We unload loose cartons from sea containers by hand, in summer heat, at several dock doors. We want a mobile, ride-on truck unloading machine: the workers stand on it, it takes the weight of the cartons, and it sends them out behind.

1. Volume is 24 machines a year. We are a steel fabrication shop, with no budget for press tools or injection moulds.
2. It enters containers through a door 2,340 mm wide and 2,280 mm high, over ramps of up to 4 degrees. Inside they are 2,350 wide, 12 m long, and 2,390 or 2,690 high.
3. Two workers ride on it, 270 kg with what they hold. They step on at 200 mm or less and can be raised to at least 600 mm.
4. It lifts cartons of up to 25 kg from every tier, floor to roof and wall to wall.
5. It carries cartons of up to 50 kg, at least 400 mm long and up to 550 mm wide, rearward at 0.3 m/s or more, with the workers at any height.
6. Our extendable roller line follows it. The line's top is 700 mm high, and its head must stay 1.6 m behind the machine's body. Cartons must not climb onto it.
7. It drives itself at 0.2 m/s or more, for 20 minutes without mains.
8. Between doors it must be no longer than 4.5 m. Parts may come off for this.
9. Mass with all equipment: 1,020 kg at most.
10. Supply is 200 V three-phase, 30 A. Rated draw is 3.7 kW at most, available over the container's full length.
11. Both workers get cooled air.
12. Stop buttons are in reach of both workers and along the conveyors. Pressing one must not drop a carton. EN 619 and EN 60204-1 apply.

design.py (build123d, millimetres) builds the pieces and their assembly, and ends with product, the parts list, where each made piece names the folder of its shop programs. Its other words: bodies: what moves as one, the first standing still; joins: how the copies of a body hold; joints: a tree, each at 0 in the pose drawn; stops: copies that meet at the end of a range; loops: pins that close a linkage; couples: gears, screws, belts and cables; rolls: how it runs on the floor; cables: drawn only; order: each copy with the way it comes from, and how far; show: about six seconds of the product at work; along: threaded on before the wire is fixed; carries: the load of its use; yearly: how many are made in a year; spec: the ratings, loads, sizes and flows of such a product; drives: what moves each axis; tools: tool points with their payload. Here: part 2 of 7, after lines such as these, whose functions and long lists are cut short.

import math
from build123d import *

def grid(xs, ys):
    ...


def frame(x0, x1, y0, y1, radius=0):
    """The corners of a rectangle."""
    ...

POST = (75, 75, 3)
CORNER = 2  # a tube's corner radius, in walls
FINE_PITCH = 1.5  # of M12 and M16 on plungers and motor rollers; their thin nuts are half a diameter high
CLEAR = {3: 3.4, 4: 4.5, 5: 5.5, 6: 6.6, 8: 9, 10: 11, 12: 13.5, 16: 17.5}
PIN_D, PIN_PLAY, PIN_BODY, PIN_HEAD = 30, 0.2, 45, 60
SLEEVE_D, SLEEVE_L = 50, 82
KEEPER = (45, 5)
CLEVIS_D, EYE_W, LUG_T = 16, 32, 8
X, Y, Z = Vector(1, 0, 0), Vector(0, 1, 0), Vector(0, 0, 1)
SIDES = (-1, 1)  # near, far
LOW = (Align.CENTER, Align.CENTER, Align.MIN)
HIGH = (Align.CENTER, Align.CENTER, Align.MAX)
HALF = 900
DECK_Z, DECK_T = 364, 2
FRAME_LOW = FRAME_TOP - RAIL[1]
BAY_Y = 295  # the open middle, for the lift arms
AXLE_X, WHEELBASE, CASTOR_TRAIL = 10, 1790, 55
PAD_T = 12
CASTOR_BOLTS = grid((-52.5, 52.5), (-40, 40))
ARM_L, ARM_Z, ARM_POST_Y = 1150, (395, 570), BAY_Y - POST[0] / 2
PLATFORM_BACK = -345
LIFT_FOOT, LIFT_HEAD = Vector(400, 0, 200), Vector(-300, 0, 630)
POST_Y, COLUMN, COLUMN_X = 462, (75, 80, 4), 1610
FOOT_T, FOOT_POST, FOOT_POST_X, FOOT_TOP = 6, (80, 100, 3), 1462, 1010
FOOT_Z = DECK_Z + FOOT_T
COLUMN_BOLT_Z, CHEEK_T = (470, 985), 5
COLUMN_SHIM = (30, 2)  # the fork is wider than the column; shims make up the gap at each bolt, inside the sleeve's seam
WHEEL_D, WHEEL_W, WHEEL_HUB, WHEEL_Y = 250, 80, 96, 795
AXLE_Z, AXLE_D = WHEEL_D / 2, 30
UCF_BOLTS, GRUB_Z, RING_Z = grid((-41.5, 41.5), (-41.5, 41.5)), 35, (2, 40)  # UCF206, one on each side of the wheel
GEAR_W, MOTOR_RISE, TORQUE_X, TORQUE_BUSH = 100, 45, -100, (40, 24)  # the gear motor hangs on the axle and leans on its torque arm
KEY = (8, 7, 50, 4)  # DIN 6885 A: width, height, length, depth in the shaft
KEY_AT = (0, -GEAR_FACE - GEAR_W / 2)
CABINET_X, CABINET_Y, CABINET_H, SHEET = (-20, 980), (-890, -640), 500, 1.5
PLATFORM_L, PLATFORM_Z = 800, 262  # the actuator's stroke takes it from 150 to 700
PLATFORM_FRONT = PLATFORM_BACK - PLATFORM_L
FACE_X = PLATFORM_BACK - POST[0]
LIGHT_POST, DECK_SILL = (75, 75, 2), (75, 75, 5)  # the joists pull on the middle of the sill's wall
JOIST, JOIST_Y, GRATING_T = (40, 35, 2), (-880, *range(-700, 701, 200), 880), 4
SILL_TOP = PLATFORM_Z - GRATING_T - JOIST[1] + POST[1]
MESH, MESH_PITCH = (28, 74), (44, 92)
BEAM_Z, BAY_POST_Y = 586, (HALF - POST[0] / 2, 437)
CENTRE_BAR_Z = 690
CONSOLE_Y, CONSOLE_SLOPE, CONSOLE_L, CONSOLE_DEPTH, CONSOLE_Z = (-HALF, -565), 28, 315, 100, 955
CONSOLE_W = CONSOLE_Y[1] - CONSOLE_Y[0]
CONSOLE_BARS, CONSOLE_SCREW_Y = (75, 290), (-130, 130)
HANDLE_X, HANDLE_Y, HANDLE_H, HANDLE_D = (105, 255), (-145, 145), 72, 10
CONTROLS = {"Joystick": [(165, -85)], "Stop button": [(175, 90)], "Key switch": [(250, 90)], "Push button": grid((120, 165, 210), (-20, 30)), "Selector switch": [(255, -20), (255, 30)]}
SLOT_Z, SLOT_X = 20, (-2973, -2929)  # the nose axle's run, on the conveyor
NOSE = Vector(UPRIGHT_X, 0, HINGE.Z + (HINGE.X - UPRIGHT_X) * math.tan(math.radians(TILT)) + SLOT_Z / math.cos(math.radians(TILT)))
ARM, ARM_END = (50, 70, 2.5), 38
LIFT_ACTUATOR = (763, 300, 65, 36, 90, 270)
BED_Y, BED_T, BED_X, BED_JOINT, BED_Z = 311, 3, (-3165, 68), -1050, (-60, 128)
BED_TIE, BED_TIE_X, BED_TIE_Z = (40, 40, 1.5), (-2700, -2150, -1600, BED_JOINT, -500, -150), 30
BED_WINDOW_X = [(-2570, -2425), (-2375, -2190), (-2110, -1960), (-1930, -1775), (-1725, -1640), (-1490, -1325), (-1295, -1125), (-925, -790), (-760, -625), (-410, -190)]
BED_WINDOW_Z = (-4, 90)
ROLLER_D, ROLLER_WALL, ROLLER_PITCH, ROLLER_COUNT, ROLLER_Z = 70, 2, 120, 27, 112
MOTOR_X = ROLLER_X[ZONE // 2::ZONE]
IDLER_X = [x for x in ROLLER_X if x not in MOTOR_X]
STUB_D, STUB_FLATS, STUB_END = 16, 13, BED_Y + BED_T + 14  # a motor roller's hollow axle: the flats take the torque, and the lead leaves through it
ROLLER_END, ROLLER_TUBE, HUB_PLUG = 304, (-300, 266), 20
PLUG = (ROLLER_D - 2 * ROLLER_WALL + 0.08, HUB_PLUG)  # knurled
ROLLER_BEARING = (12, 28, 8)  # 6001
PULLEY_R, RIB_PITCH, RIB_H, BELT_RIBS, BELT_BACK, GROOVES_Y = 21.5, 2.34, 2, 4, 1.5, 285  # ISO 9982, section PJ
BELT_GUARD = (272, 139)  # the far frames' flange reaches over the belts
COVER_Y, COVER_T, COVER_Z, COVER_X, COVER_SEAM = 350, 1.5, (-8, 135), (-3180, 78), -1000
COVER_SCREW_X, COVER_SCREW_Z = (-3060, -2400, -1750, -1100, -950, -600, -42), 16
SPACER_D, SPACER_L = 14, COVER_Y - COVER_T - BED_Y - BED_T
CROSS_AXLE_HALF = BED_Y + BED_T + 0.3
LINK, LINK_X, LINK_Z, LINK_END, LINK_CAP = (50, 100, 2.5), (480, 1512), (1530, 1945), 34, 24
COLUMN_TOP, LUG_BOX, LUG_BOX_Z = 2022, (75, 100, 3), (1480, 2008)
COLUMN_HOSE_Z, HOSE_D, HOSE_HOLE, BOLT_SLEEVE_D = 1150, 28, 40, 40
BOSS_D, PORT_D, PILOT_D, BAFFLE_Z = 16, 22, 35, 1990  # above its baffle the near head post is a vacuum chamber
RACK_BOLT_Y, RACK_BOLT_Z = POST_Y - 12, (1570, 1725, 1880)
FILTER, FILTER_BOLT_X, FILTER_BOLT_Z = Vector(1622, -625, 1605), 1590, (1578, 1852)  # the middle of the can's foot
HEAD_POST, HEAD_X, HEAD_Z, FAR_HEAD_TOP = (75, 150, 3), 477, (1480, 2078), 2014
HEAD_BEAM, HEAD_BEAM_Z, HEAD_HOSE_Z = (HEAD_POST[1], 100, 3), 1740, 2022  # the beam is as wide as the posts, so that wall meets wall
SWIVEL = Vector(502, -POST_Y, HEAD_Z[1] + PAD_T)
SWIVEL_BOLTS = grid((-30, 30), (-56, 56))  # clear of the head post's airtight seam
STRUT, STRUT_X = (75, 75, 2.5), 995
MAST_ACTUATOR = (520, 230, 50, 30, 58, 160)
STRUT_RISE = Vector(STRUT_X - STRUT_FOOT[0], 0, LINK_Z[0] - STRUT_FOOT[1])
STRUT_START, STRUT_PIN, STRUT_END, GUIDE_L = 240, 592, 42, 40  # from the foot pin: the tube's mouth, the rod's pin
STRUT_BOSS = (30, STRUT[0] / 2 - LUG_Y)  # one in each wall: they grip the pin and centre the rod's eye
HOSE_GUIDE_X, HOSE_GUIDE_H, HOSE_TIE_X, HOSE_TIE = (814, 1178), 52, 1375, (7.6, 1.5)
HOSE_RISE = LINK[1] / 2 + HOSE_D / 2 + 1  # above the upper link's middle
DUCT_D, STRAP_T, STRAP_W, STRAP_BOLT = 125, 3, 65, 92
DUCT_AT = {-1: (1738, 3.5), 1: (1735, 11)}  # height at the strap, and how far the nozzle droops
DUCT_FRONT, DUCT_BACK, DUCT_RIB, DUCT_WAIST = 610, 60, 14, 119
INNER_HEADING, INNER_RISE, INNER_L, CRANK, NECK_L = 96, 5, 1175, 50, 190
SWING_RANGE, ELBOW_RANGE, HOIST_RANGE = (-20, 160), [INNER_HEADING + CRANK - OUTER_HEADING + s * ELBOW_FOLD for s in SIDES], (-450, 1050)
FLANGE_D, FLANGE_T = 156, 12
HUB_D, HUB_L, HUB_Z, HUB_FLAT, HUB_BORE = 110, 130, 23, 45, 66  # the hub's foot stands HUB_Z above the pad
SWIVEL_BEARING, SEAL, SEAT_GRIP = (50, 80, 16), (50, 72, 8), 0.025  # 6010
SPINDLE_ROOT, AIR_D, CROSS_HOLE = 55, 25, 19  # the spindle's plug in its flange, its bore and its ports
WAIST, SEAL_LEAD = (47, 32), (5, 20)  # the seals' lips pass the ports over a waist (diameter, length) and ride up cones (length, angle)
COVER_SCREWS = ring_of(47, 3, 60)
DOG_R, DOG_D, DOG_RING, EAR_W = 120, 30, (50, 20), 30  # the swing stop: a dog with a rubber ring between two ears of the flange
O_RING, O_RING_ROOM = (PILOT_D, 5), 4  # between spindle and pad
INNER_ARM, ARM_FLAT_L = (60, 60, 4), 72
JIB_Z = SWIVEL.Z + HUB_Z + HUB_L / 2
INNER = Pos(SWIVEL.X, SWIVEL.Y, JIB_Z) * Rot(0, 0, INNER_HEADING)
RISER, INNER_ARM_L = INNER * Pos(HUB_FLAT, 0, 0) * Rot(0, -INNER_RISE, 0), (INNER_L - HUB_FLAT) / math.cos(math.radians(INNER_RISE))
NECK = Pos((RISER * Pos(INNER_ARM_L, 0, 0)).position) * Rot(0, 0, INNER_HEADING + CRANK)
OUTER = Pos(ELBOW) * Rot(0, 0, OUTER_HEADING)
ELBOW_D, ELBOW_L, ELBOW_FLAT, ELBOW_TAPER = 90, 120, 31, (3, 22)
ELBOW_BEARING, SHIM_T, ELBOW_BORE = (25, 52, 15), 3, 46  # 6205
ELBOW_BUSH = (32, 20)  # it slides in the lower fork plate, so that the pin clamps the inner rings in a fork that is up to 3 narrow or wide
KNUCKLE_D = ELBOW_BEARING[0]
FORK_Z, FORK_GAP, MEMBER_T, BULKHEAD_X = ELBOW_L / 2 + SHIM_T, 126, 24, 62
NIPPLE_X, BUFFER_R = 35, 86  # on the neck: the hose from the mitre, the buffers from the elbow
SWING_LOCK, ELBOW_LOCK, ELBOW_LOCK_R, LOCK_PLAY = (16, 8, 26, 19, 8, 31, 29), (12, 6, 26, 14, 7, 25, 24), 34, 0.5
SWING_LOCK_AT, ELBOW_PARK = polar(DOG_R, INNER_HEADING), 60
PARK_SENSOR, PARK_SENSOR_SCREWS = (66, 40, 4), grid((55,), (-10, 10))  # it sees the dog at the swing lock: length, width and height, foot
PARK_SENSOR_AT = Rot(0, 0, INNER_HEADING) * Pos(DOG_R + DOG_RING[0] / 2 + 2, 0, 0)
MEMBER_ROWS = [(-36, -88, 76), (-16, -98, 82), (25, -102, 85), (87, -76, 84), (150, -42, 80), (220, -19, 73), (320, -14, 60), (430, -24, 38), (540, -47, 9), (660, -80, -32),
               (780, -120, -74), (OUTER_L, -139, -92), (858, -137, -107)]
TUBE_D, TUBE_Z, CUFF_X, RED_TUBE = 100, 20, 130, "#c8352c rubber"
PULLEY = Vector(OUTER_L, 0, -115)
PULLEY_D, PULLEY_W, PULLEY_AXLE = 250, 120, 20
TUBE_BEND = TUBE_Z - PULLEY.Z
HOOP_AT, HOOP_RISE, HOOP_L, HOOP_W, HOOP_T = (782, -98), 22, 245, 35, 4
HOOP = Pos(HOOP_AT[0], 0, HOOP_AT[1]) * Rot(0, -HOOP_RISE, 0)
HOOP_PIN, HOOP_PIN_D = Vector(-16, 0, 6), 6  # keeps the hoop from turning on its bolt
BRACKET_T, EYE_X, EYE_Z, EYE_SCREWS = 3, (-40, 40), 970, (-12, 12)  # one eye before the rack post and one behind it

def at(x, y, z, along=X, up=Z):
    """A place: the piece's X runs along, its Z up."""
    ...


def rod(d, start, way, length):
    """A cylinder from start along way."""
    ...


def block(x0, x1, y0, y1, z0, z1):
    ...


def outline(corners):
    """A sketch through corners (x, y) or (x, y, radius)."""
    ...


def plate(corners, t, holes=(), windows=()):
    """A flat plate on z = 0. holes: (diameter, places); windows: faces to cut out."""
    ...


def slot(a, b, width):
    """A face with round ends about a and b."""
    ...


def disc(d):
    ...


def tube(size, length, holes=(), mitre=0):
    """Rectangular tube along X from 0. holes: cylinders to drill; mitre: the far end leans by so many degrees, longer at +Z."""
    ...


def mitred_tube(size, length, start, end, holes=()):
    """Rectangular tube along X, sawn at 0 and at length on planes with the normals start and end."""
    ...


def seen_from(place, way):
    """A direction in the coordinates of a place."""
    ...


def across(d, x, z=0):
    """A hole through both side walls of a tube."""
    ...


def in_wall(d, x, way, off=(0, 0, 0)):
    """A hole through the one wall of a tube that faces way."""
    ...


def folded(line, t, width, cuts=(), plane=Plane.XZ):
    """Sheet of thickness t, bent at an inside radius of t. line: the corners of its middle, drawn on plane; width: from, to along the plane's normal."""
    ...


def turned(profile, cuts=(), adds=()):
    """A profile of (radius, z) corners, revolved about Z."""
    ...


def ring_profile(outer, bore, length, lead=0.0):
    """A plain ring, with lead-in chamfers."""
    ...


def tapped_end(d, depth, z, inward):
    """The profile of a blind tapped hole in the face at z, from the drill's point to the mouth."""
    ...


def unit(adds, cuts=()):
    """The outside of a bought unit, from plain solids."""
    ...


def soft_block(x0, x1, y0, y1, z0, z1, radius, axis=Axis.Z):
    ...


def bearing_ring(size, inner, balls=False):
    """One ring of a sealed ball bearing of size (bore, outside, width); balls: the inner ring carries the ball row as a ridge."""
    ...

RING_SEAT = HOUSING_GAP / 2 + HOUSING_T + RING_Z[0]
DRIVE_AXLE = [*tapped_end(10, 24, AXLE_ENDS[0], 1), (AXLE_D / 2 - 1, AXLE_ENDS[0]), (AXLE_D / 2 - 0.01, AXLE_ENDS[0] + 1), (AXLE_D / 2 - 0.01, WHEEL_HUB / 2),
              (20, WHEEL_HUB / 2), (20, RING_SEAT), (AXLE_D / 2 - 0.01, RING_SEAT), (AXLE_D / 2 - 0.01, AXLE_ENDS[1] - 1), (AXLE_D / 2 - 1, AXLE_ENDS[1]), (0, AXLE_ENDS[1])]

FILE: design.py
AXLE_SPACER = ring_profile(40, AXLE_D + 0.2, RING_SEAT - WHEEL_HUB / 2, 0.5)
TORQUE_BOSS = ring_profile(30, 10, RING_Z[1])


def make_torque_boss():
    return turned(TORQUE_BOSS)


def make_drive_axle():
    with BuildPart() as axle:
        add(turned(DRIVE_AXLE))
        with BuildSketch(Plane.YZ.offset(AXLE_D / 2 - KEY[3])):
            with Locations(*[(0, z) for z in KEY_AT]):
                SlotOverall(KEY[2], KEY[0], rotation=90)
        extrude(amount=KEY[1], mode=Mode.SUBTRACT)
    return axle.part


def make_axle_spacer():
    return turned(AXLE_SPACER)


def make_key():
    with BuildPart() as key:
        with BuildSketch(Plane.YZ.offset(AXLE_D / 2 - KEY[3])):
            SlotOverall(KEY[2], KEY[0], rotation=90)
        extrude(amount=KEY[1])
    return key.part


def keyed_bore(z0, z1):
    return [rod(AXLE_D, (0, 0, z0), Z, z1 - z0), block(0, AXLE_D / 2 + 3.3, -KEY[0] / 2 - 0.02, KEY[0] / 2 + 0.02, z0, z1)]


def make_drive_wheel():
    r, w, hub = WHEEL_D / 2, WHEEL_W / 2, WHEEL_HUB / 2
    half = [(32, hub), (34, 12), (88, 12), (92, w), (r - 7, w), (r, w - 7)]
    with BuildPart() as wheel:
        add(turned([(0, hub), *half, *[(a, -b) for a, b in half[::-1]], (0, -hub)], keyed_bore(-hub, hub)))
        with Locations((0, 0, w - 12), (0, 0, 12 - w)):
            with PolarLocations(r, 36, 5):
                Box(24, 5, 26, mode=Mode.SUBTRACT)
    return wheel.part


def make_bearing_unit_housing():
    with BuildPart() as housing:
        add(plate(frame(-54, 54, -54, 54, 12.5), 14, [(12, UCF_BOLTS)]))
        with Locations((0, 0, 14)):
            Cone(39.5, 36.8, 17, align=LOW)
        add(rod(7, (0, 0, 23), -X, 46))  # grease nipple
        Cylinder(19.9, 31, align=LOW, mode=Mode.SUBTRACT)
        add(rod(60, (0, 0, 27), Z, 5), mode=Mode.SUBTRACT)
        add(rod(46, (0, 0, 0), Z, 8), mode=Mode.SUBTRACT)
    return housing.part


def make_bearing_unit_ring():
    return turned([(r, z + RING_Z[0]) for r, z in ring_profile(39.7, AXLE_D, RING_Z[1] - RING_Z[0], 0.6)], [rod(6, (0, 0, GRUB_Z), X, AXLE_D)])


GEARMOTOR = "hollow-shaft hypoid gear motor 24 V 400 W, 160:1, 19 rpm, 140 N m, with spring brake, torque arm and rubber bush"


def gearmotor(s):
    """The case, with the output along Z from the face toward the wheel; s says on which side the motor lies."""
    y, z = s * MOTOR_RISE, GEAR_W / 2 + 5
    body = [soft_block(-62, 62, -62, 62, 0, GEAR_W - 1, 12), soft_block(40, 170, y - 48, y + 48, 6, GEAR_W - 1, 10, Axis.X), rod(88, (170, y, z), X, 70),
            rod(104, (240, y, z), X, 135), rod(96, (375, y, z), X, 50), rod(70, (425, y, z), X, 8), soft_block(250, 335, y - 42, y + 42, -14, 20, 6)]
    arm = [block(TORQUE_X, -60, -18, 18, 8, 16), rod(TORQUE_BUSH[0], (TORQUE_X, 0, 0), Z, TORQUE_BUSH[1])]
    return unit(body + arm, [rod(45.1, (0, 0, 0), Z, GEAR_W), rod(CLEAR[10], (TORQUE_X, 0, 0), Z, TORQUE_BUSH[1])])


def make_near_gearmotor():
    return gearmotor(-1)


def make_far_gearmotor():
    return gearmotor(1)


def make_gearmotor_output():
    return unit([rod(45, (0, 0, 0), Z, GEAR_W)], keyed_bore(0, GEAR_W))


# Castors: wheel, tread, height, trail, plate, bolts, bolt size
BIG_CASTOR = (200, 50, FRAME_LOW - PAD_T, CASTOR_TRAIL, (140, 110, 6), CASTOR_BOLTS, 10)


def castor_plate(size):
    d, w, h, trail, (length, width, t), bolts, bolt = size
    flange = plate(frame(-length / 2, length / 2, -width / 2, width / 2, 9), t, [(CLEAR[bolt], bolts)]).moved(Pos(0, 0, -t))
    return unit([flange, rod(0.62 * width, (0, 0, -t), -Z, 6), rod(14, (0, 0, -t), -Z, 16.2), rod(22, (0, 0, -t - 16.2), -Z, 2.5)])


def castor_fork(size):
    d, w, h, trail, (length, width, t), bolts, bolt = size
    crown, axle, gap, race = -t - 6.1, d / 2 - h, w / 2 + 4, 0.34 * width
    with BuildPart() as fork:
        with BuildSketch(Plane.XZ):
            add(outline([(-race, crown - 4), (race + 6, crown - 4), (trail + 14, axle + 14), (trail + 14, axle - 14, 10), (trail - 16, axle - 14, 10), (-race, crown - 22)]))
        extrude(amount=gap + t, both=True)
        add(block(-d, d, -gap, gap, -h, crown - 10), mode=Mode.SUBTRACT)
        add([rod(2 * race, (0, 0, crown), -Z, 10), rod(12, (trail, -gap, axle), Y, 2 * gap), rod(20, (trail, gap, axle), Y, t + 6), rod(20, (trail, -gap, axle), -Y, t + 6)])
        add(rod(14.2, (0, 0, crown), -Z, 11), mode=Mode.SUBTRACT)
    return fork.part


def castor_wheel(size):
    d, w = size[:2]
    half = [(6.05, w / 2 + 3.8), (13, w / 2 + 3.8), (14, w / 4), (0.33 * d, w / 4), (0.35 * d, w / 2), (d / 2, w / 2, w / 6)]
    return turned([*half, *[(c[0], -c[1], *c[2:]) for c in half[::-1]]])


BIG_CASTOR_NAME = "heavy swivel castor, top plate 140 x 110, 200 x 50 polyurethane on iron, 800 kg"


def make_castor_plate():
    return castor_plate(BIG_CASTOR)


def make_castor_fork():
    return castor_fork(BIG_CASTOR)


def make_castor_wheel():
    return castor_wheel(BIG_CASTOR)


def make_platform_sill():
    return tube(DECK_SILL, 2 * (HALF - DECK_T))


def make_sill_cap():
    w, h, wall = DECK_SILL
    return plate(frame(-w / 2, w / 2, -h / 2, h / 2, CORNER * wall), DECK_T)


def make_square_cap():
    return plate(frame(-POST[0] / 2, POST[0] / 2, -POST[1] / 2, POST[1] / 2, 4), DECK_T)


def make_joist():
    return tube(JOIST, FACE_X - PLATFORM_FRONT - JOIST[0])


def make_toe_bar():
    return tube(JOIST, 2 * (HALF - DECK_T))


def make_toe_cap():
    return plate(frame(-JOIST[0] / 2, JOIST[0] / 2, -JOIST[1] / 2, JOIST[1] / 2, 4), DECK_T)


def make_grating():
    length, half = FACE_X - PLATFORM_FRONT, HALF / 3 - 0.5
    diamond = Wire.make_polygon([(MESH[0] / 2, 0), (0, MESH[1] / 2), (-MESH[0] / 2, 0), (0, -MESH[1] / 2)])
    places = [(length / 2 + row * MESH_PITCH[0] / 2, (k - 2.5 + row % 2 / 2) * MESH_PITCH[1]) for row in range(-15, 16) for k in range(6 - row % 2)]
    with BuildPart() as grating:
        extrude(Face(Wire.make_polygon(frame(0, length, -half, half)), [diamond.moved(Pos(p)) for p in places]), GRATING_T, Z)
    return grating.part


def make_bay_post():
    return tube(LIGHT_POST, BEAM_Z - POST[1] / 2 - SILL_TOP)


def make_bay_beam():
    return tube(LIGHT_POST, HALF - DECK_T - BAY_POST_Y[1] + POST[0] / 2)


def make_bay_panel():
    return plate(frame(-255, 255, PLATFORM_Z + 5, BEAM_Z), SHEET)


def make_platform_gusset():
    return plate([(FACE_X - 80, 240), (FACE_X + 27, 240), (FACE_X + 27, 505), (FACE_X, 505)], 5)


def make_inner_upright():
    return tube(POST, NOSE.Z + 36 - SILL_TOP, [across(SLEEVE_D, z - SILL_TOP) for z in (*ARM_Z, NOSE.Z)])


def make_centre_bar():
    return tube(POST, 2 * (BAY_Y - POST[0]))


def make_lift_head_lug():
    back, top = PLATFORM_BACK - LIFT_HEAD.X, CENTRE_BAR_Z - LIFT_HEAD.Z
    return plate([(back, top + 30), (back, top - 37.5), (back - 55, top - 37.5), (back - 55, top - 48), (-20, -24, 30), (24, -24, 20), (24, 12, 20)], LUG_T, [(CLEVIS_D, [(0, 0)])])


def make_arm_guard():
    y = ARM_POST_Y
    return folded([(FACE_X, -y), (FACE_X - 26, -y), (FACE_X - 26, y), (FACE_X, y)], SHEET, (SILL_TOP + 5, CENTRE_BAR_Z), plane=Plane.XY)


def make_console_post():
    return tube(LIGHT_POST, CONSOLE_Z + POST[0] / 2 * math.tan(math.radians(CONSOLE_SLOPE)) - BEAM_Z - POST[1] / 2, mitre=CONSOLE_SLOPE)


def make_console_panel():
    holes = [rod(22.3, (x, y, -1), Z, 5) for places in CONTROLS.values() for x, y in places]
    holes += [rod(HANDLE_D + 0.2, (x, y, -1), Z, 5) for x, y in grid(HANDLE_X, HANDLE_Y)]
    return folded([(0, 1), (CONSOLE_L + 1, 1), (CONSOLE_L + 1, -CONSOLE_DEPTH)], DECK_T, (-CONSOLE_W / 2, CONSOLE_W / 2), holes)


CONSOLE_RUN = POST[0] / math.cos(math.radians(CONSOLE_SLOPE))  # where the posts' rear faces meet the panel
CONSOLE_HEEL = CONSOLE_RUN - CONSOLE_DEPTH * math.tan(math.radians(CONSOLE_SLOPE))


def make_console_cheek():
    return plate([(CONSOLE_RUN, 0), (CONSOLE_HEEL, -CONSOLE_DEPTH), (CONSOLE_L, -CONSOLE_DEPTH), (CONSOLE_L, 0, 2)], DECK_T)


def make_console_front():
    half = CONSOLE_W / 2 - POST[0]
    return plate(frame(-112, 0, -half, half), DECK_T, [(20, [(-70, 0)])])


def make_console_bar():
    half = CONSOLE_W / 2 - 2 * DECK_T
    return plate(frame(-10, 10, -half, half), FOOT_T, [(5, [(0, y) for y in CONSOLE_SCREW_Y])])


def make_console_cover():
    return plate(frame(CONSOLE_HEEL + 3, CONSOLE_L, -CONSOLE_W / 2, CONSOLE_W / 2, 3), SHEET, [(CLEAR[5], grid(CONSOLE_BARS, CONSOLE_SCREW_Y))])


def bent_rod(points, d, radius):
    with BuildPart() as part:
        with BuildLine() as path:
            FilletPolyline(points, radius=radius)
        with BuildSketch(Plane(points[0], z_dir=Vector(points[1]) - Vector(points[0]))):
            Circle(d / 2)
        sweep(path=path.wire())
    return part.part


HANDLE = [(HANDLE_X[0], 0, 0), (HANDLE_X[0], 0, HANDLE_H), (HANDLE_X[1], 0, HANDLE_H), (HANDLE_X[1], 0, 0)]
ROD_BEND = 18


def make_console_handle():
    return bent_rod(HANDLE, HANDLE_D, ROD_BEND)


def panel_control(head):
    """A 22 mm panel control (IEC 60947-5-1), with its panel's face at z = 0; head: the profile above it."""
    return turned([(0, -45), (11, -45), (11, 0), *head, (0, head[-1][1])])


def make_joystick():
    return panel_control([(24, 0), (24, 6), (17, 10), (19, 15), (12, 20), (13, 25), (5, 31), (5, 36), (15, 42, 4), (15, 62, 10)])


def make_stop_button():
    return panel_control([(15, 0), (15, 12), (9, 12), (9, 20), (20, 22), (20, 34, 8)])


def make_push_button():
    return panel_control([(15, 0), (15, 11, 2), (11, 11), (11, 13)])


def make_selector_switch():
    return unit([make_push_button(), soft_block(-11, 11, -3.5, 3.5, 13, 26, 2)])


def make_key_switch():
    return unit([make_push_button(), soft_block(-11, 11, -1.2, 1.2, 13, 36, 6, Axis.Y)])


PANEL_THREAD = {"male": True, "d": 22, "pitch": 1.5, "from": [0, 0, 0], "to": [0, 0, -14]}


def make_panel_nut():
    return turned(ring_profile(30, 22, 7))


def make_lift_arm():
    return tube(ARM, ARM_L + 2 * ARM_END, [across(PIN_BODY, x) for x in (ARM_END, ARM_END + ARM_L)])


def actuator_eye(z, way):
    """An eye with its pin along Y at height z, and its neck toward way."""
    return unit([rod(36, (0, -EYE_W / 2, z), Y, EYE_W), block(-13, 13, -EYE_W / 2, EYE_W / 2, *sorted((z, z + way * 30)))], [rod(CLEVIS_D + 0.1, (0, -EYE_W, z), Y, 2 * EYE_W)])


PISTON_Z, PISTON_L = 100, 20


def actuator_case(size):
    """The rear pin is the origin, the rod points along Z and the motor lies at -X."""
    closed, stroke, barrel, ram, motor, length = size
    off, half = (barrel + motor) / 2 + 3, motor / 2 + 3
    return unit([actuator_eye(0, 1), soft_block(-off - half, barrel / 2 + 4, -half, half, 28, 85, 14), rod(barrel, (0, 0, 85), Z, closed - 120), rod(motor, (-off, 0, 85), Z, length - 85)],
                [rod(ram + 6.2, (0, 0, PISTON_Z), Z, stroke + PISTON_L), rod(ram + 0.1, (0, 0, PISTON_Z), Z, closed)])


def actuator_rod(size):
    closed, stroke, barrel, ram, motor, length = size
    return unit([rod(ram + 6, (0, 0, PISTON_Z), Z, PISTON_L), rod(ram, (0, 0, PISTON_Z), Z, closed - PISTON_Z - 28), actuator_eye(closed, -1)],
                [rod(ram - 10, (0, 0, PISTON_Z), Z, closed - PISTON_Z - 60)])


LIFT_NAME = "ball-screw linear actuator 24 V 650 W, 14 kN, 32 mm/s, stroke 300, with safety nut, spring brake, overload cut-out, end switches and position potentiometer"


def make_lift_actuator():
    return actuator_case(LIFT_ACTUATOR)


def make_lift_rod():
    return actuator_rod(LIFT_ACTUATOR)


def bed_side(corners, holes=(), windows=()):
    x0, x1 = min(c[0] for c in corners), max(c[0] for c in corners)
    half = STUB_FLATS / 2 + 0.1
    forks = [outline(frame(x - half, x + half, ROLLER_Z - STUB_D / 2, BED_Z[1] + 5, 2)) for x in MOTOR_X if x0 < x < x1]
    lights = [outline(frame(a, b, *BED_WINDOW_Z, 15)) for a, b in BED_WINDOW_X if x0 < a < x1]
    return plate(corners, BED_T, [(CLEAR[6], [(x, ROLLER_Z) for x in IDLER_X if x0 < x < x1]), *holes], [*windows, *forks, *lights])


NOSE_SLOT = [(x, SLOT_Z) for x in SLOT_X]


def make_front_bed_side():
    corners = [(BED_X[0], -6), (-2900, -18), (-2100, BED_Z[0]), (BED_JOINT + 20, BED_Z[0]), (BED_JOINT + 20, 60), (BED_JOINT + 55, 60), (BED_JOINT + 55, BED_Z[1]), (BED_X[0], BED_Z[1], 30)]
    return bed_side(corners, windows=[slot(*NOSE_SLOT, PIN_D + 2)])


def make_rear_bed_side():
    corners = [(BED_JOINT + 20, BED_Z[0]), (5, BED_Z[0]), (BED_X[1], 20), (BED_X[1], BED_Z[1], 22), (BED_JOINT + 55, BED_Z[1]), (BED_JOINT + 55, 60), (BED_JOINT + 20, 60)]
    return bed_side(corners, [(PIN_D + 2, [(0, 0)])])


def make_bed_tie():
    return tube(BED_TIE, 2 * BED_Y)


def make_slot_plate():
    return plate(frame(SLOT_X[0] - 35, SLOT_X[1] + 35, SLOT_Z - 27, SLOT_Z + 36, 10), LUG_T, windows=[slot(*NOSE_SLOT, PIN_D + 0.3)])


def make_hinge_boss():
    return plate(disc(64), LUG_T, [(PIN_D + 0.3, [(0, 0)])])


def both_ends(half):
    """A profile that is the same at both ends, from its upper half."""
    return [*half, *[(r, -z) for r, z in half[::-1]]]


CROSS_AXLE = both_ends([*tapped_end(10, 24, CROSS_AXLE_HALF, -1), (PIN_D / 2 - 1, CROSS_AXLE_HALF), ((PIN_D - PIN_PLAY) / 2, CROSS_AXLE_HALF - 1)])
SPACER = ring_profile(SPACER_D, 6, SPACER_L)
BEARING_SEAT = ROLLER_END - ROLLER_BEARING[2]
ROLLER_SHAFT = both_ends([*tapped_end(6, 13, BED_Y, -1), (5.5, BED_Y), (6.004, BED_Y - 0.5), (6.004, BEARING_SEAT), (7, BEARING_SEAT)])


def roller_hub(flange, head):
    """A hub from the tube's end (z = 0) outward: plug, flange, head, bearing seat."""
    plug, top, seat = PLUG[0] / 2, head[-1][1], (ROLLER_BEARING[1] - 0.08) / 2
    return [(11, -HUB_PLUG), (plug - 1, -HUB_PLUG), (plug, 2 - HUB_PLUG), (plug, 0), (ROLLER_D / 2, 0), (ROLLER_D / 2, flange), *head,
            (seat + 0.5, top), (seat, top - 0.5), (seat, top - ROLLER_BEARING[2]), (11, top - ROLLER_BEARING[2])]


PLAIN_HUB = roller_hub(ROLLER_END + ROLLER_TUBE[0] - 1, [(ROLLER_D / 2 - 1, ROLLER_END + ROLLER_TUBE[0])])


def ribs(count, middle):
    """The zigzag (radius, z) of so many PJ grooves or ribs, with flanks at 40 degrees."""
    mouth = RIB_PITCH / 2 - 0.2
    root = mouth - RIB_H * math.tan(math.radians(20))
    return [(PULLEY_R - depth, middle + (k - (count - 1) / 2) * RIB_PITCH + z) for k in range(count) for depth, z in ((0, -mouth), (RIB_H, -root), (RIB_H, root), (0, mouth))]


def make_cross_axle():
    return turned(CROSS_AXLE)


def make_spacer():
    return turned(SPACER)


def make_roller_tube():
    return turned(ring_profile(ROLLER_D, ROLLER_D - 2 * ROLLER_WALL, ROLLER_TUBE[1] - ROLLER_TUBE[0]))


def make_plain_hub():
    return turned(PLAIN_HUB)


def make_belt_hub():
    length = ROLLER_END - ROLLER_TUBE[1]
    return turned(roller_hub(4, [(PULLEY_R, 4), *ribs(2 * BELT_RIBS + 1, GROOVES_Y - ROLLER_TUBE[1]), (PULLEY_R, length - 1), (PULLEY_R - 1, length)]))


def make_roller_shaft():
    return turned(ROLLER_SHAFT)


def make_roller_bearing_inner():
    return bearing_ring(ROLLER_BEARING, True)


def make_roller_bearing_outer():
    return bearing_ring(ROLLER_BEARING, False)


MOTOR_ROLLER = "brushless motor roller 70 x 608, 24 V 80 W, planetary gear, 7.5 N m, 85 rpm, spring brake, poly-V head, hollow axle M16 x 1.5 with flats"


def make_motor_roller_shell():
    r, head, bore = ROLLER_D / 2, ROLLER_TUBE[1] + 4, 10.05
    return turned([(bore, -ROLLER_END), (r, -ROLLER_END), (r, head), (PULLEY_R, head), *ribs(2 * BELT_RIBS + 1, GROOVES_Y), (PULLEY_R, ROLLER_END),
                   (bore, ROLLER_END), (bore, 250), (r - 2, 250), (r - 2, -280), (bore, -280)])


def axle_flats(width, start, end):
    """What is cut from both ends of an axle along Z to leave two flats."""
    return [block(*sorted((i * width / 2, i * width)), -width, width, *sorted((k * start, k * end))) for i, k in grid(SIDES, SIDES)]


def make_motor_roller_core():
    return unit([rod(20, (0, 0, -BED_Y), Z, 2 * BED_Y), rod(STUB_D, (0, 0, -STUB_END), Z, 2 * STUB_END), rod(46, (0, 0, -279.9), Z, 200), rod(30, (0, 0, 229.9), Z, 20)],
                [*axle_flats(STUB_FLATS, BED_Y, STUB_END), rod(7, (0, 0, -STUB_END), Z, 60)])


def make_ribbed_belt():
    half, top = BELT_RIBS * RIB_PITCH / 2, PULLEY_R + BELT_BACK
    section = outline([(top, -half), (PULLEY_R, -half), *ribs(BELT_RIBS, 0), (PULLEY_R, half), (top, half)])
    with BuildPart() as belt:
        for s in SIDES:
            end_face = at(s * ROLLER_PITCH / 2, 0, 0, Z * s, X * s) * section
            revolve(end_face, Axis((s * ROLLER_PITCH / 2, 0, 0), Y), 180)
            extrude(end_face, ROLLER_PITCH, X * -s)
    return belt.part

def side_cover(s, x0, x1):
    """A yellow frame on side s: a face with a flange along its top, shaped at the conveyor's ends."""
    reach, top = BELT_GUARD if s > 0 else (BED_Y - 3, COVER_Z[1])
    low, y = COVER_Z[0], s * (COVER_Y - COVER_T / 2)
    shape = [(COVER_X[0], low, 8), (COVER_X[1] - 48, low), (COVER_X[1], low + 48), (COVER_X[1], top - 32, 14), (COVER_X[1] - 45, top - 2 * COVER_T - 2), (COVER_X[1] - 45, top + 1),
             (COVER_X[0] + 40, top + 1), (COVER_X[0] + 40, top - 2 * COVER_T - 2), (COVER_X[0], top - 30, 14)]
    with BuildPart() as cover:
        add(folded([(y, low), (y, top - COVER_T / 2), (s * reach, top - COVER_T / 2)], COVER_T, (x0, x1), plane=Plane.YZ))
        with BuildSketch(Plane.XZ):
            add(outline(shape))
            with Locations(*[(x, COVER_SCREW_Z) for x in COVER_SCREW_X]):
                Circle(CLEAR[6] / 2, mode=Mode.SUBTRACT)
        extrude(amount=COVER_Y + 1, both=True, mode=Mode.INTERSECT)
    return cover.part


def make_near_front_frame():
    return side_cover(-1, COVER_X[0], COVER_SEAM - 0.5)


def make_near_rear_frame():
    return side_cover(-1, COVER_SEAM, COVER_X[1])


def make_far_front_frame():
    return side_cover(1, COVER_X[0], COVER_SEAM - 0.5)


def make_far_rear_frame():
    return side_cover(1, COVER_SEAM, COVER_X[1])


def make_near_column():
    return column([in_wall(HOSE_HOLE, COLUMN_HOSE_Z - FOOT_Z, Y), *[in_wall(BOSS_D, z - FOOT_Z, Y, (0, 0, FILTER_BOLT_X - COLUMN_X)) for z in FILTER_BOLT_Z]], 1)


def make_far_column():
    return column([], -1)


def column(holes, outward):
    """Stands along X with its Z to the rear; outward: the way of its Y that faces out."""
    rack = [in_wall(BOSS_D, z - FOOT_Z, Z, (0, outward * (RACK_BOLT_Y - POST_Y), 0)) for z in RACK_BOLT_Z]
    return tube(COLUMN, COLUMN_TOP - FOOT_Z, [*[across(BOLT_SLEEVE_D, z - FOOT_Z) for z in COLUMN_BOLT_Z], *rack, *holes])


SLEEVE_END, WELD_GROOVE = FOOT_POST[0] / 2 - COLUMN_SHIM[1], 3
COLUMN_SLEEVE = both_ends([(CLEAR[16] / 2, SLEEVE_END), (BOLT_SLEEVE_D / 2 - WELD_GROOVE, SLEEVE_END), (BOLT_SLEEVE_D / 2, SLEEVE_END - WELD_GROOVE)])


def make_column_sleeve():
    return turned(COLUMN_SLEEVE)


def make_column_shim():
    return turned(ring_profile(COLUMN_SHIM[0], 17, COLUMN_SHIM[1]))


WALL_BOSS = ring_profile(BOSS_D, 8, 12)


def make_wall_boss():
    return turned(WALL_BOSS)


def column_cap(holes):
    return plate(frame(-COLUMN[1] / 2, COLUMN[1] / 2, -COLUMN[0] / 2, COLUMN[0] / 2, CORNER * COLUMN[2]), COLUMN[2], holes)


def make_near_column_cap():
    return column_cap([(HOSE_HOLE, [(0, 0)])])


def make_far_column_cap():
    return column_cap([])


def rubber_ring(hole, wall):
    r = hole / 2
    return turned([(r - 4, -3), (r + 3, -3), (r + 3, 0), (r, 0), (r, wall), (r + 3, wall), (r + 3, wall + 3), (r - 4, wall + 3)])


def make_hose_ring():
    return rubber_ring(HOSE_HOLE, COLUMN[2])


LUG_BOX_X = COLUMN_X - (COLUMN[1] + LUG_BOX[1]) / 2


def make_column_lug():
    return tube(LUG_BOX, LUG_BOX_Z[1] - LUG_BOX_Z[0], [across(SLEEVE_D, z - LUG_BOX_Z[0], LINK_X[1] - LUG_BOX_X) for z in LINK_Z])


def strap_place(s):
    """The duct's strap on side s: X to the rear along the duct, Y outward from the head post's face, Z across."""
    z, droop = DUCT_AT[s]
    return Pos(HEAD_X - 5, s * (POST_Y + HEAD_POST[0] / 2), z) * Rot(0, -droop, 0) * Rot(90 - 90 * s, 0, 0)


def head_post(s, top, holes):
    straps = [(strap_place(s) * Pos(0, 0, k * STRAP_BOLT)).position for k in SIDES]
    return tube(HEAD_POST, top - HEAD_Z[0], [*[across(SLEEVE_D, z - HEAD_Z[0], LINK_X[0] - HEAD_X) for z in LINK_Z],
                                             *[in_wall(SPACER_D, p.Z - HEAD_Z[0], Y * -s, (0, 0, p.X - HEAD_X)) for p in straps], *holes])


def make_near_head_post():
    return head_post(-1, HEAD_Z[1], [in_wall(PORT_D, HEAD_HOSE_Z - HEAD_Z[0], Z)])


def make_far_head_post():
    return head_post(1, FAR_HEAD_TOP, [])


def make_head_cap():
    return plate(frame(-HEAD_POST[1] / 2, HEAD_POST[1] / 2, -HEAD_POST[0] / 2, HEAD_POST[0] / 2, 6), DECK_T)


def make_post_baffle():
    a, b = (size / 2 - HEAD_POST[2] - 0.1 for size in HEAD_POST[1::-1])
    return plate(frame(-a, a, -b, b, HEAD_POST[2]), BRACKET_T)


def make_head_beam():
    return tube(HEAD_BEAM, 2 * POST_Y - HEAD_POST[0])


def make_swivel_pad():
    front, (x, y) = HEAD_X - HEAD_POST[1] / 2 - SWIVEL.X, SWING_LOCK_AT
    tip, screws = ([tuple((PARK_SENSOR_AT * Pos(p)).position)[:2] for p in points] for points in (grid(PARK_SENSOR[:1], (-22, 22)), PARK_SENSOR_SCREWS))
    tongue = [(x + 35, 80, 8), *[(*corner, 4) for corner in tip], (x - 30, 80, 8)]  # for the swing lock and the park sensor
    return plate([(front, -80, 10), (80, -80, 10), (80, 80, 10), *tongue, (front, 80, 10)], PAD_T, [(10, SWIVEL_BOLTS), (PILOT_D + 0.2, [(0, 0)]), (SWING_LOCK[0], [SWING_LOCK_AT]), (5, screws)])


def link_tube(pins):
    return tube(LINK, LINK_X[1] - LINK_X[0] + 2 * LINK_END, [across(PIN_BODY, x - LINK_X[0] + LINK_END) for x in pins])


def make_upper_link():
    return link_tube(LINK_X)


def make_lower_link():
    return link_tube((*LINK_X, STRUT_X))


def make_link_end():
    w, h, wall = LINK
    with BuildPart() as cap:
        with BuildSketch(Plane.XZ):
            add(outline([(0, -h / 2), (LINK_CAP, -h / 2, LINK_CAP - 2), (LINK_CAP, h / 2, LINK_CAP - 2), (0, h / 2)]))
        extrude(amount=w / 2, both=True)
        fillet(cap.edges().filter_by(lambda e: e.center().X > 0 and abs(e.center().Y) > w / 2 - 1), CORNER * wall)
        with BuildSketch(Plane.YZ):
            RectangleRounded(w - 2 * wall - 0.4, h - 2 * wall - 0.4, wall + 0.5)
        extrude(amount=-10)
        add(soft_block(-10, LINK_CAP - 9, 6 - w / 2, w / 2 - 6, 9 - h / 2, h / 2 - 9, 4, Axis.X), mode=Mode.SUBTRACT)
    return cap.part


def make_hose_guide():
    y = LINK[0] / 2 - 5
    return folded([(-y, 0), (-y, HOSE_GUIDE_H - 1), (y, HOSE_GUIDE_H - 1), (y, 0)], DECK_T, HOSE_GUIDE_X, plane=Plane.YZ)


def make_cable_tie():
    r = CORNER * LINK[2]
    a, b = LINK[0] / 2 - r, LINK[1] / 2 - r
    wheels = [(-a, -b, r), (a, -b, r), (a, b, r), (0, HOSE_RISE, HOSE_D / 2), (-a, b, r)]
    with BuildPart() as tie:
        with BuildSketch(Plane.YZ):
            add(belt_face(wheels, HOSE_TIE[1]))
            add(belt_face(wheels, 0), mode=Mode.SUBTRACT)
        extrude(amount=HOSE_TIE[0] / 2, both=True)
    return tie.part


def make_strut():
    return tube(STRUT, round(STRUT_RISE.length) + STRUT_END - STRUT_START, [across(SLEEVE_D, STRUT_RISE.length - STRUT_START), across(STRUT_BOSS[0], STRUT_PIN - STRUT_START)])


def make_strut_boss():
    return turned(ring_profile(STRUT_BOSS[0], CLEVIS_D, STRUT_BOSS[1]))


def make_strut_guide():
    half, plug = STRUT[0] / 2, STRUT[0] / 2 - STRUT[2] - 0.2
    return unit([soft_block(-half, half, -half, half, -4, 0, 5), soft_block(-plug, plug, -plug, plug, 0, GUIDE_L, 4)], [rod(MAST_ACTUATOR[2] + 0.5, (0, 0, -4), Z, 2 * GUIDE_L)])


def make_strut_pin():
    r, grooved = (CLEVIS_D - 0.02) / 2, (CLEVIS_D + 0.12) / 2
    return turned([(0, 0), (r - 0.6, 0), (r, 0.6), (r, STRUT[0] - 18), (grooved, STRUT[0] - 6), (grooved, STRUT[0]), (0, STRUT[0])])


MAST_NAME = "self-locking linear actuator 24 V 220 W, 6 kN, 11 mm/s, stroke 230, with end switches, pulse count and position potentiometer"


def make_mast_actuator():
    return actuator_case(MAST_ACTUATOR)


def make_mast_rod():
    return actuator_rod(MAST_ACTUATOR)


def make_duct_strap():
    t = STRAP_T / 2
    y, z = (DUCT_D + DUCT_WAIST) / 2 + t, DUCT_WAIST / 2 + t
    line = [(t, -STRAP_BOLT - 14), (t, -z), (y, -z), (y, z), (t, z), (t, STRAP_BOLT + 14)]
    return folded(line, STRAP_T, (-STRAP_W / 2, STRAP_W / 2), [rod(CLEAR[6], (0, 0, k * STRAP_BOLT), Y, STRAP_T) for k in SIDES], Plane.YZ)


def corrugated(d, z0, z1, pitch):
    """The outer profile of a ribbed duct."""
    count = round((z1 - z0) / pitch)
    return [(d / 2 - 1.6 * (k % 2), z0 + (z1 - z0) * k / (2 * count)) for k in range(2 * count + 1)]


def make_duct_nozzle():
    r, waist = DUCT_D / 2, STRAP_W / 2 + 0.1
    profile = [(r - 4.5, -DUCT_BACK), *corrugated(DUCT_D, -DUCT_BACK, -waist, DUCT_RIB), *corrugated(DUCT_D, waist, DUCT_FRONT - 50, DUCT_RIB),
               (r + 2, DUCT_FRONT - 50), (r + 2, DUCT_FRONT - 8), (r - 4.5, DUCT_FRONT)]
    flats = [block(DUCT_WAIST / 2, DUCT_D, -r, r, -waist, waist).moved(Rot(0, 0, angle)) for angle in (0, 90, -90)]  # where the strap squeezes it
    return turned(profile, flats)


def make_spindle_flange():
    tip = DOG_R + PAD_T
    with BuildSketch(mode=Mode.PRIVATE) as blank:
        Circle(FLANGE_D / 2)
        for s, angle in zip(SIDES, SWING_RANGE):
            face, back = s * DOG_RING[0] / 2, s * (DOG_RING[0] / 2 + EAR_W)
            add(outline([(0, face), (tip, face, 2), (tip, back, 12), (0, back)]).rotate(Axis.Z, INNER_HEADING + angle))
    return plate(blank.sketch.face(), FLANGE_T, [(CLEAR[10], SWIVEL_BOLTS), (SPINDLE_ROOT, [(0, 0)])])


DOG, DOG_L = INNER * Pos(DOG_R, 0, SWIVEL.Z + 1 - JIB_Z), 130  # it passes through both walls of the arm


def make_swing_dog():
    return turned(frame(0, DOG_D / 2, 0, DOG_L), [rod(SWING_LOCK[1] + LOCK_PLAY, (0, 0, 0), Z, SWING_LOCK[1] + 2)])


def make_dog_ring():
    return turned(ring_profile(DOG_RING[0], DOG_D + 0.1, DOG_RING[1]))


SWING_LOCK_NAME = "index plunger M16x1.5, pin 8, travel 8, with rest position"
ELBOW_LOCK_NAME = "index plunger M12x1.5, pin 6, travel 6, with rest position, and a 24 V sensor that closes when the pin is in"


def plunger_body(size):
    """The hexagon's underside lies on z = 0, and the thread points to -Z."""
    d, pin, thread, flats, height = size[:5]
    with BuildPart() as body:
        Cylinder(d / 2, thread, align=HIGH)
        chamfer(body.edges().sort_by(Axis.Z)[0], 0.6 * FINE_PITCH)
        with BuildSketch():
            RegularPolygon(flats / 2, 6, major_radius=False)
        extrude(amount=height)
        Cylinder(pin / 2 + 0.03, 4 * thread, mode=Mode.SUBTRACT)
    return body.part


def plunger_pin(size):
    d, pin, thread, flats, height, knob, knob_h = size
    r, tip, low = pin / 2 - 0.02, -thread - pin, height + 0.3
    return turned([(0, tip), (r - 0.6, tip), (r, tip + 0.6), (r, low), (0.31 * knob, low), (0.31 * knob, low + 0.3 * knob_h), (knob / 2, low + 0.6 * knob_h), (knob / 2, low + knob_h, knob / 4), (0, low + knob_h)])


def make_swing_lock():
    return plunger_body(SWING_LOCK)


def make_swing_lock_pin():
    return plunger_pin(SWING_LOCK)


def make_elbow_lock():
    return plunger_body(ELBOW_LOCK)


def make_elbow_lock_pin():
    return plunger_pin(ELBOW_LOCK)


def make_park_sensor():
    """Its face lies on x = 0."""
    length, side, foot = PARK_SENSOR
    return unit([soft_block(0, side, -side / 2, side / 2, 0, side, 2), soft_block(0, length, -side / 2, side / 2, 0, foot, 2)], [rod(CLEAR[5], (x, y, 0), Z, foot) for x, y in PARK_SENSOR_SCREWS])


def make_spindle_ring():
    with BuildPart() as ring:
        Torus(sum(O_RING) / 2, O_RING[1] / 2)
    return ring.part


JOURNAL_TOP, AIR_Z = HUB_Z + HUB_L + 0.2, HUB_Z + HUB_L / 2  # the washer seats on the spindle and leaves the bearings free
JOURNAL, SHOULDER = SWIVEL_BEARING[0] / 2 - 0.01, 30
SPINDLE_TOP, SEAL_SLOPE = JOURNAL_TOP + SEAL_LEAD[0], math.tan(math.radians(SEAL_LEAD[1]))
SPINDLE_WAIST = [(r, AIR_Z - z) for r, z in both_ends([(JOURNAL, WAIST[1] / 2 + (JOURNAL - WAIST[0] / 2) / SEAL_SLOPE), (WAIST[0] / 2, WAIST[1] / 2)])]
SPINDLE = [(AIR_D / 2, -6), (PILOT_D / 2 - 1, -6), (PILOT_D / 2 - 0.1, -5), (PILOT_D / 2 - 0.1, O_RING_ROOM), (SPINDLE_ROOT / 2 - 0.1, O_RING_ROOM), (SPINDLE_ROOT / 2 - 0.1, FLANGE_T),
           (SHOULDER, FLANGE_T), (SHOULDER, HUB_Z - 1), (SHOULDER - 1, HUB_Z), (JOURNAL, HUB_Z), *SPINDLE_WAIST, (JOURNAL, JOURNAL_TOP), (JOURNAL - SEAL_LEAD[0] * SEAL_SLOPE, SPINDLE_TOP),
           *tapped_end(10, 22, SPINDLE_TOP, -1)[::-1], (0, AIR_Z + 14 + 0.3 * AIR_D), (AIR_D / 2, AIR_Z + 14)]
SPINDLE_WASHER = [(CLEAR[10] / 2, 0), (SWIVEL_BEARING[0] / 2 + 0.25, 0), (SWIVEL_BEARING[0] / 2 + 0.25, -SEAL_LEAD[0]), (SHOULDER - 1, -SEAL_LEAD[0]), (SHOULDER, 1 - SEAL_LEAD[0]),
                  (SHOULDER, KEEPER[1] - 1), (SHOULDER - 1, KEEPER[1]), (CLEAR[10] / 2, KEEPER[1])]


def make_spindle():
    return turned(SPINDLE, [rod(CROSS_HOLE, (0, -40, AIR_Z), Y, 80)])


def make_spindle_washer():
    return turned(SPINDLE_WASHER)


def seats(half, outer, steps, taper=(1, 1)):
    """A hub with the same stepped bore at both ends; steps: (diameter, depth) from the end inward, the last is the bore."""
    profile, z = [(outer / 2, half - taper[1]), (outer / 2 - taper[0], half), (steps[0][0] / 2 + 0.6, half), (steps[0][0] / 2, half - 0.6)], half
    for (d, depth), (inner, _) in zip(steps, steps[1:]):
        z -= depth
        profile += [(d / 2, z), (inner / 2, z)]
    return both_ends(profile)


# The seats of both hubs and the holes for both plungers are cut once the inner arm is welded
SWIVEL_SEATS = [(SWIVEL_BEARING[1] - SEAT_GRIP, SWIVEL_BEARING[2]), (SEAL[1], SEAL[2] + 1)]
ELBOW_SEATS = [(ELBOW_BEARING[1] - SEAT_GRIP, ELBOW_BEARING[2])]
SWIVEL_HUB = seats(HUB_L / 2, HUB_D, [*SWIVEL_SEATS, (HUB_BORE, 0)])
ELBOW_HUB = seats(ELBOW_L / 2, ELBOW_D, [*ELBOW_SEATS, (ELBOW_BORE, 0)], ELBOW_TAPER)
KNUCKLE = NECK * at(NECK_L, 0, 0, -X)


def flat(x):
    return block(x, 2 * x, -HUB_D, HUB_D, -ARM_FLAT_L / 2, ARM_FLAT_L / 2)


def make_swivel_hub():
    screws = [rod(5, (x, y, s * HUB_L / 2), Z * -s, 12) for x, y in COVER_SCREWS for s in SIDES]
    return turned(SWIVEL_HUB, [flat(HUB_FLAT), rod(AIR_D, (0, 0, 0), X, HUB_D), *screws])


def make_elbow_hub():
    parked = KNUCKLE.inverse() * OUTER * Rot(0, 0, ELBOW_PARK) * Pos(ELBOW_LOCK_R, 0, -ELBOW_L / 2)
    return turned(ELBOW_HUB, [flat(ELBOW_FLAT), rod(ELBOW_LOCK[1] + LOCK_PLAY, parked.position, Z, ELBOW_LOCK[1] + 2)])


MITRE = RISER.x_axis.direction + NECK.x_axis.direction  # all seams of the inner arm are welded airtight
RISER_ENDS, NECK_ENDS = (seen_from(RISER, INNER.x_axis.direction), seen_from(RISER, MITRE)), (seen_from(NECK, MITRE), X)


def make_inner_arm():
    return mitred_tube(INNER_ARM, INNER_ARM_L, *RISER_ENDS, [rod(DOG_D, (0, 0, 0), Z, DOG_L).moved(RISER.inverse() * DOG)])


def make_arm_neck():
    return mitred_tube(INNER_ARM, NECK_L - ELBOW_FLAT, *NECK_ENDS, [in_wall(PORT_D, NIPPLE_X, -Y)])


NIPPLE_BORE = 19
NIPPLE = [(NIPPLE_BORE / 2, 0), (10.9, 0), (10.9, 4), (14, 4), (14, 9), (11, 9), (11, 35), (10.3, 38), (NIPPLE_BORE / 2, 38)]


def make_hose_nipple():
    return turned(NIPPLE)


def make_hose_clip():
    r, z = HOSE_D / 2, 22  # z from the nipple's foot
    return unit([rod(HOSE_D + 1.4, (0, 0, z - 4.5), Z, 9), rod(9, (-10, r + 4.6, z), X, 24)], [rod(HOSE_D, (0, 0, 0), Z, 2 * z)])


def make_elbow_buffer():
    return unit([soft_block(-23, 23, -20, 20, 0, 4, 3)])


def make_swivel_bearing_inner():
    return bearing_ring(SWIVEL_BEARING, True, balls=True)


def make_swivel_bearing_outer():
    return bearing_ring(SWIVEL_BEARING, False, balls=True)


def make_lip_seal():
    r, out, w = SEAL[0] / 2 - 0.4, SEAL[1] / 2 + 0.1, SEAL[2]
    return turned([(r + 1.5, 0), (out, 0), (out, w), (out - 3, w), (out - 3, 2), (r + 3, 2), (r + 2.5, w - 0.5), (r + 1.5, w - 0.5), (r, 5)])


def make_elbow_bearing_inner():
    return bearing_ring(ELBOW_BEARING, True)


def make_elbow_bearing_outer():
    return bearing_ring(ELBOW_BEARING, False)


SEAM_Z, SHELL_T = INNER_ARM[1] / 2 + 6, 3  # the swivel's two bowls meet just above the inner arm


def bowl(outer, floor, cuts):
    """A shell of revolution; outer: three points of its arc from the seam to the floor's rim; floor: its underside's and its inner face's heights."""
    inner = [(r - SHELL_T, z) for r, z in outer[:2]] + [(outer[2][0] - SHELL_T + 1, floor[1])]
    with BuildPart() as shell:
        with BuildSketch(Plane.XZ):
            with BuildLine():
                ThreePointArc(*outer)
                Polyline(outer[2], (0, floor[0]), (0, floor[1]), inner[2])
                ThreePointArc(*inner[::-1])
                Line(inner[0], outer[0])
            make_face()
        revolve(axis=Axis.Z)
        add(cuts, mode=Mode.SUBTRACT)
    return shell.part


def cover_holes(z):
    return [rod(CLEAR[5], (x, y, z - 40), Z, 80) for x, y in COVER_SCREWS]


def make_lower_bowl():
    z, half = -HUB_L / 2, INNER_ARM[0] / 2 + 4
    return bowl([(93, SEAM_Z), (87, -20), (68, z - SHELL_T)], (z - SHELL_T, z),
                [rod(74, (0, 0, z - 5), Z, 6), block(40, 100, -half, half, -half, 40), *cover_holes(z)])


BOWL_TOP = 106


def make_upper_bowl():
    with BuildPart() as shell:
        add(bowl([(93, SEAM_Z + 0.3), (82, 74), (57, BOWL_TOP)], (BOWL_TOP, BOWL_TOP - SHELL_T), []))
        add([rod(14, (x, y, HUB_L / 2), Z, BOWL_TOP - 1 - HUB_L / 2) for x, y in COVER_SCREWS])
        add([rod(30, (0, 0, BOWL_TOP - 1), Z, 9), rod(14, (0, 0, BOWL_TOP), Z, 20)])
        add([*cover_holes(BOWL_TOP - 20), rod(8, (0, 0, BOWL_TOP - SHELL_T), Z, 20)], mode=Mode.SUBTRACT)
    return shell.part


def member_section(x, low, high):
    t, edge = MEMBER_T / 2, min(8, (high - low) / 4)
    return Wire([Edge.make_three_point_arc((x, -t, high - edge), (x, 0, high), (x, t, high - edge)), Edge.make_line((x, t, high - edge), (x, t, low + edge)),
                 Edge.make_three_point_arc((x, t, low + edge), (x, 0, low), (x, -t, low + edge)), Edge.make_line((x, -t, low + edge), (x, -t, high - edge))])


def cast_window(x0, x1, z0, z1, radius):
    """A window through the side member, drafted from its middle both ways."""
    with BuildPart(mode=Mode.PRIVATE) as window:
        for s in SIDES:
            extrude(Plane.XZ * outline(frame(x0, x1, z0, z1, radius)), MEMBER_T / 2 + 1, Y * s, taper=-8)
    return window.part


def member_casting():
    with BuildPart() as member:
        add(Solid.make_loft([member_section(*row) for row in MEMBER_ROWS]))
        add([cast_window(-60, 45, -58, 58, 25), cast_window(78, 100, -42, 16, 10), cast_window(CUFF_X - 17, CUFF_X + 17, TUBE_Z - 17, TUBE_Z + 17, 16.5)], mode=Mode.SUBTRACT)
    return member.part


def make_side_member():
    with BuildPart() as member:
        add(member_casting())
        add([rod(CLEAR[10], (PULLEY.X, -20, PULLEY.Z), Y, 40), rod(8, (HOOP_AT[0], -20, HOOP_AT[1]), Y, 40), rod(HOOP_PIN_D, HOOP_PIN - Y * 20, Y, 40).moved(HOOP)], mode=Mode.SUBTRACT)
    return member.part


def fork_plate(holes):
    return plate([(-52, -FORK_GAP / 2, 20), (BULKHEAD_X + 10, -FORK_GAP / 2), (BULKHEAD_X + 10, FORK_GAP / 2), (-52, FORK_GAP / 2, 20)], PAD_T, holes)


def make_fork_plate():
    return fork_plate([(KNUCKLE_D, [(0, 0)])])


def make_lower_fork_plate(bore=ELBOW_BUSH[0]):
    return fork_plate([(bore, [(0, 0)]), (ELBOW_LOCK[0], [(ELBOW_LOCK_R, 0)])])


CUFF_BOLTS = [(y, TUBE_Z - 22) for y in (-22, 22)]


def make_bulkhead():
    return plate(frame(-FORK_GAP / 2, FORK_GAP / 2, -FORK_Z, FORK_Z), 10, [(CLEAR[8], CUFF_BOLTS)])


FORK_TOP, BUSH_END = FORK_Z + PAD_T, ELBOW_L / 2 + ELBOW_BUSH[1]
ELBOW_PIN = [*tapped_end(10, 24, 1.5 - BUSH_END, 1), (KNUCKLE_D / 2 - 1, 1.5 - BUSH_END), (KNUCKLE_D / 2 - 0.01, 2.5 - BUSH_END), (KNUCKLE_D / 2 - 0.01, FORK_TOP), (17.5, FORK_TOP), (17.5, FORK_TOP + 4), (16.5, FORK_TOP + 5), (0, FORK_TOP + 5)]
PULLEY_SHAFT = both_ends([*tapped_end(10, 18, FORK_GAP / 2, -1), (PULLEY_AXLE / 2 - 0.5, FORK_GAP / 2), (PULLEY_AXLE / 2, FORK_GAP / 2 - 0.5)])


def make_elbow_pin():
    return turned(ELBOW_PIN)


SPACER_END, SPACER_BORE, COLLAR_R = ELBOW_L / 2 - ELBOW_BEARING[2], KNUCKLE_D / 2 + 0.1, ELBOW_BORE / 2 - 0.5  # the collar centres the spacer for the pin
ELBOW_SPACER = both_ends([(SPACER_BORE, SPACER_END - 0.5), (SPACER_BORE + 0.5, SPACER_END), (15.5, SPACER_END), (16, SPACER_END - 0.5), (16, 20), (COLLAR_R - 0.5, 20), (COLLAR_R, 19.5)])
SLIDING_BUSH = ring_profile(ELBOW_BUSH[0] - 0.05, KNUCKLE_D + 0.04, ELBOW_BUSH[1], 0.5)


def make_elbow_bush():
    return turned(SLIDING_BUSH)


def make_elbow_spacer():
    return turned(ELBOW_SPACER)


def make_elbow_shim():
    return plate(disc(33), SHIM_T, [(KNUCKLE_D + 0.3, [(0, 0)])])


def make_pulley_axle():
    return turned(PULLEY_SHAFT)


def make_tube_pulley():
    r, w, hub = PULLEY_D / 2, PULLEY_W / 2, FORK_GAP / 2 - 0.5
    half = [(PULLEY_AXLE / 2 + 0.25, hub), (20, hub), (22, 3, 3), (46, 3, 2), (46, 46), (50, 46), (50, 3, 2), (74, 3, 3), (84, 40, 10), (108, w - 4), (110, w), (r, w, 2), (r, TUBE_D / 2 + 2)]
    with BuildPart() as pulley:
        add(turned([*half, *[(c[0], -c[1], *c[2:]) for c in half[::-1]]]))
        with PolarLocations(34, 4, 45):
            Box(28, 4, 88)
        Torus(TUBE_BEND, TUBE_D / 2 + 1, mode=Mode.SUBTRACT)
    return pulley.part


HOOP_Y = FORK_GAP / 2 + MEMBER_T + HOOP_T / 2
HOOP_LINE = [(-26, -HOOP_Y), (HOOP_L, -HOOP_Y), (HOOP_L, HOOP_Y), (-26, HOOP_Y)]


def make_guard_hoop():
    holes = [rod(CLEAR[8], (0, -100, 0), Y, 200), rod(HOOP_PIN_D, HOOP_PIN - Y * 100, Y, 200), *[rod(CLEAR[6], (HOOP_L - 10, y, 0), X, 20) for y in (-40, 40)]]
    return folded(HOOP_LINE, HOOP_T, (-HOOP_W / 2, HOOP_W / 2), holes, Plane.XY)


def make_hoop_pin():
    return turned(ring_profile(HOOP_PIN_D + 0.09, 3.6, MEMBER_T + HOOP_T, 0.4))


def make_hoop_bumper():
    return unit([soft_block(0, 42, -75, 75, -22, 22, 8, None)], [rod(6, (0, y, 0), X, 12) for y in (-40, 40)])


LIFTER = "vacuum lift tube actuator 100, bore 94, 310 N at -45 kPa, stroke 1500, with control head, 90 degree cup swivel, and top cuff with non-return valve"


def make_tube_cuff():
    x = BULKHEAD_X + 10
    return unit([rod(TUBE_D + 6, (x, 0, TUBE_Z), X, 110), rod(HOSE_D + 8, (CUFF_X, 0, TUBE_Z), -Y, FORK_GAP / 2 - 1)],
                [rod(TUBE_D, (x + 20, 0, TUBE_Z), X, 100), rod(HOSE_D, (CUFF_X, 0, TUBE_Z), -Y, FORK_GAP), *[rod(8, (x, y, z), X, 14) for y, z in CUFF_BOLTS]])


TRIGGER_AT = Vector(-52, 0, -95)
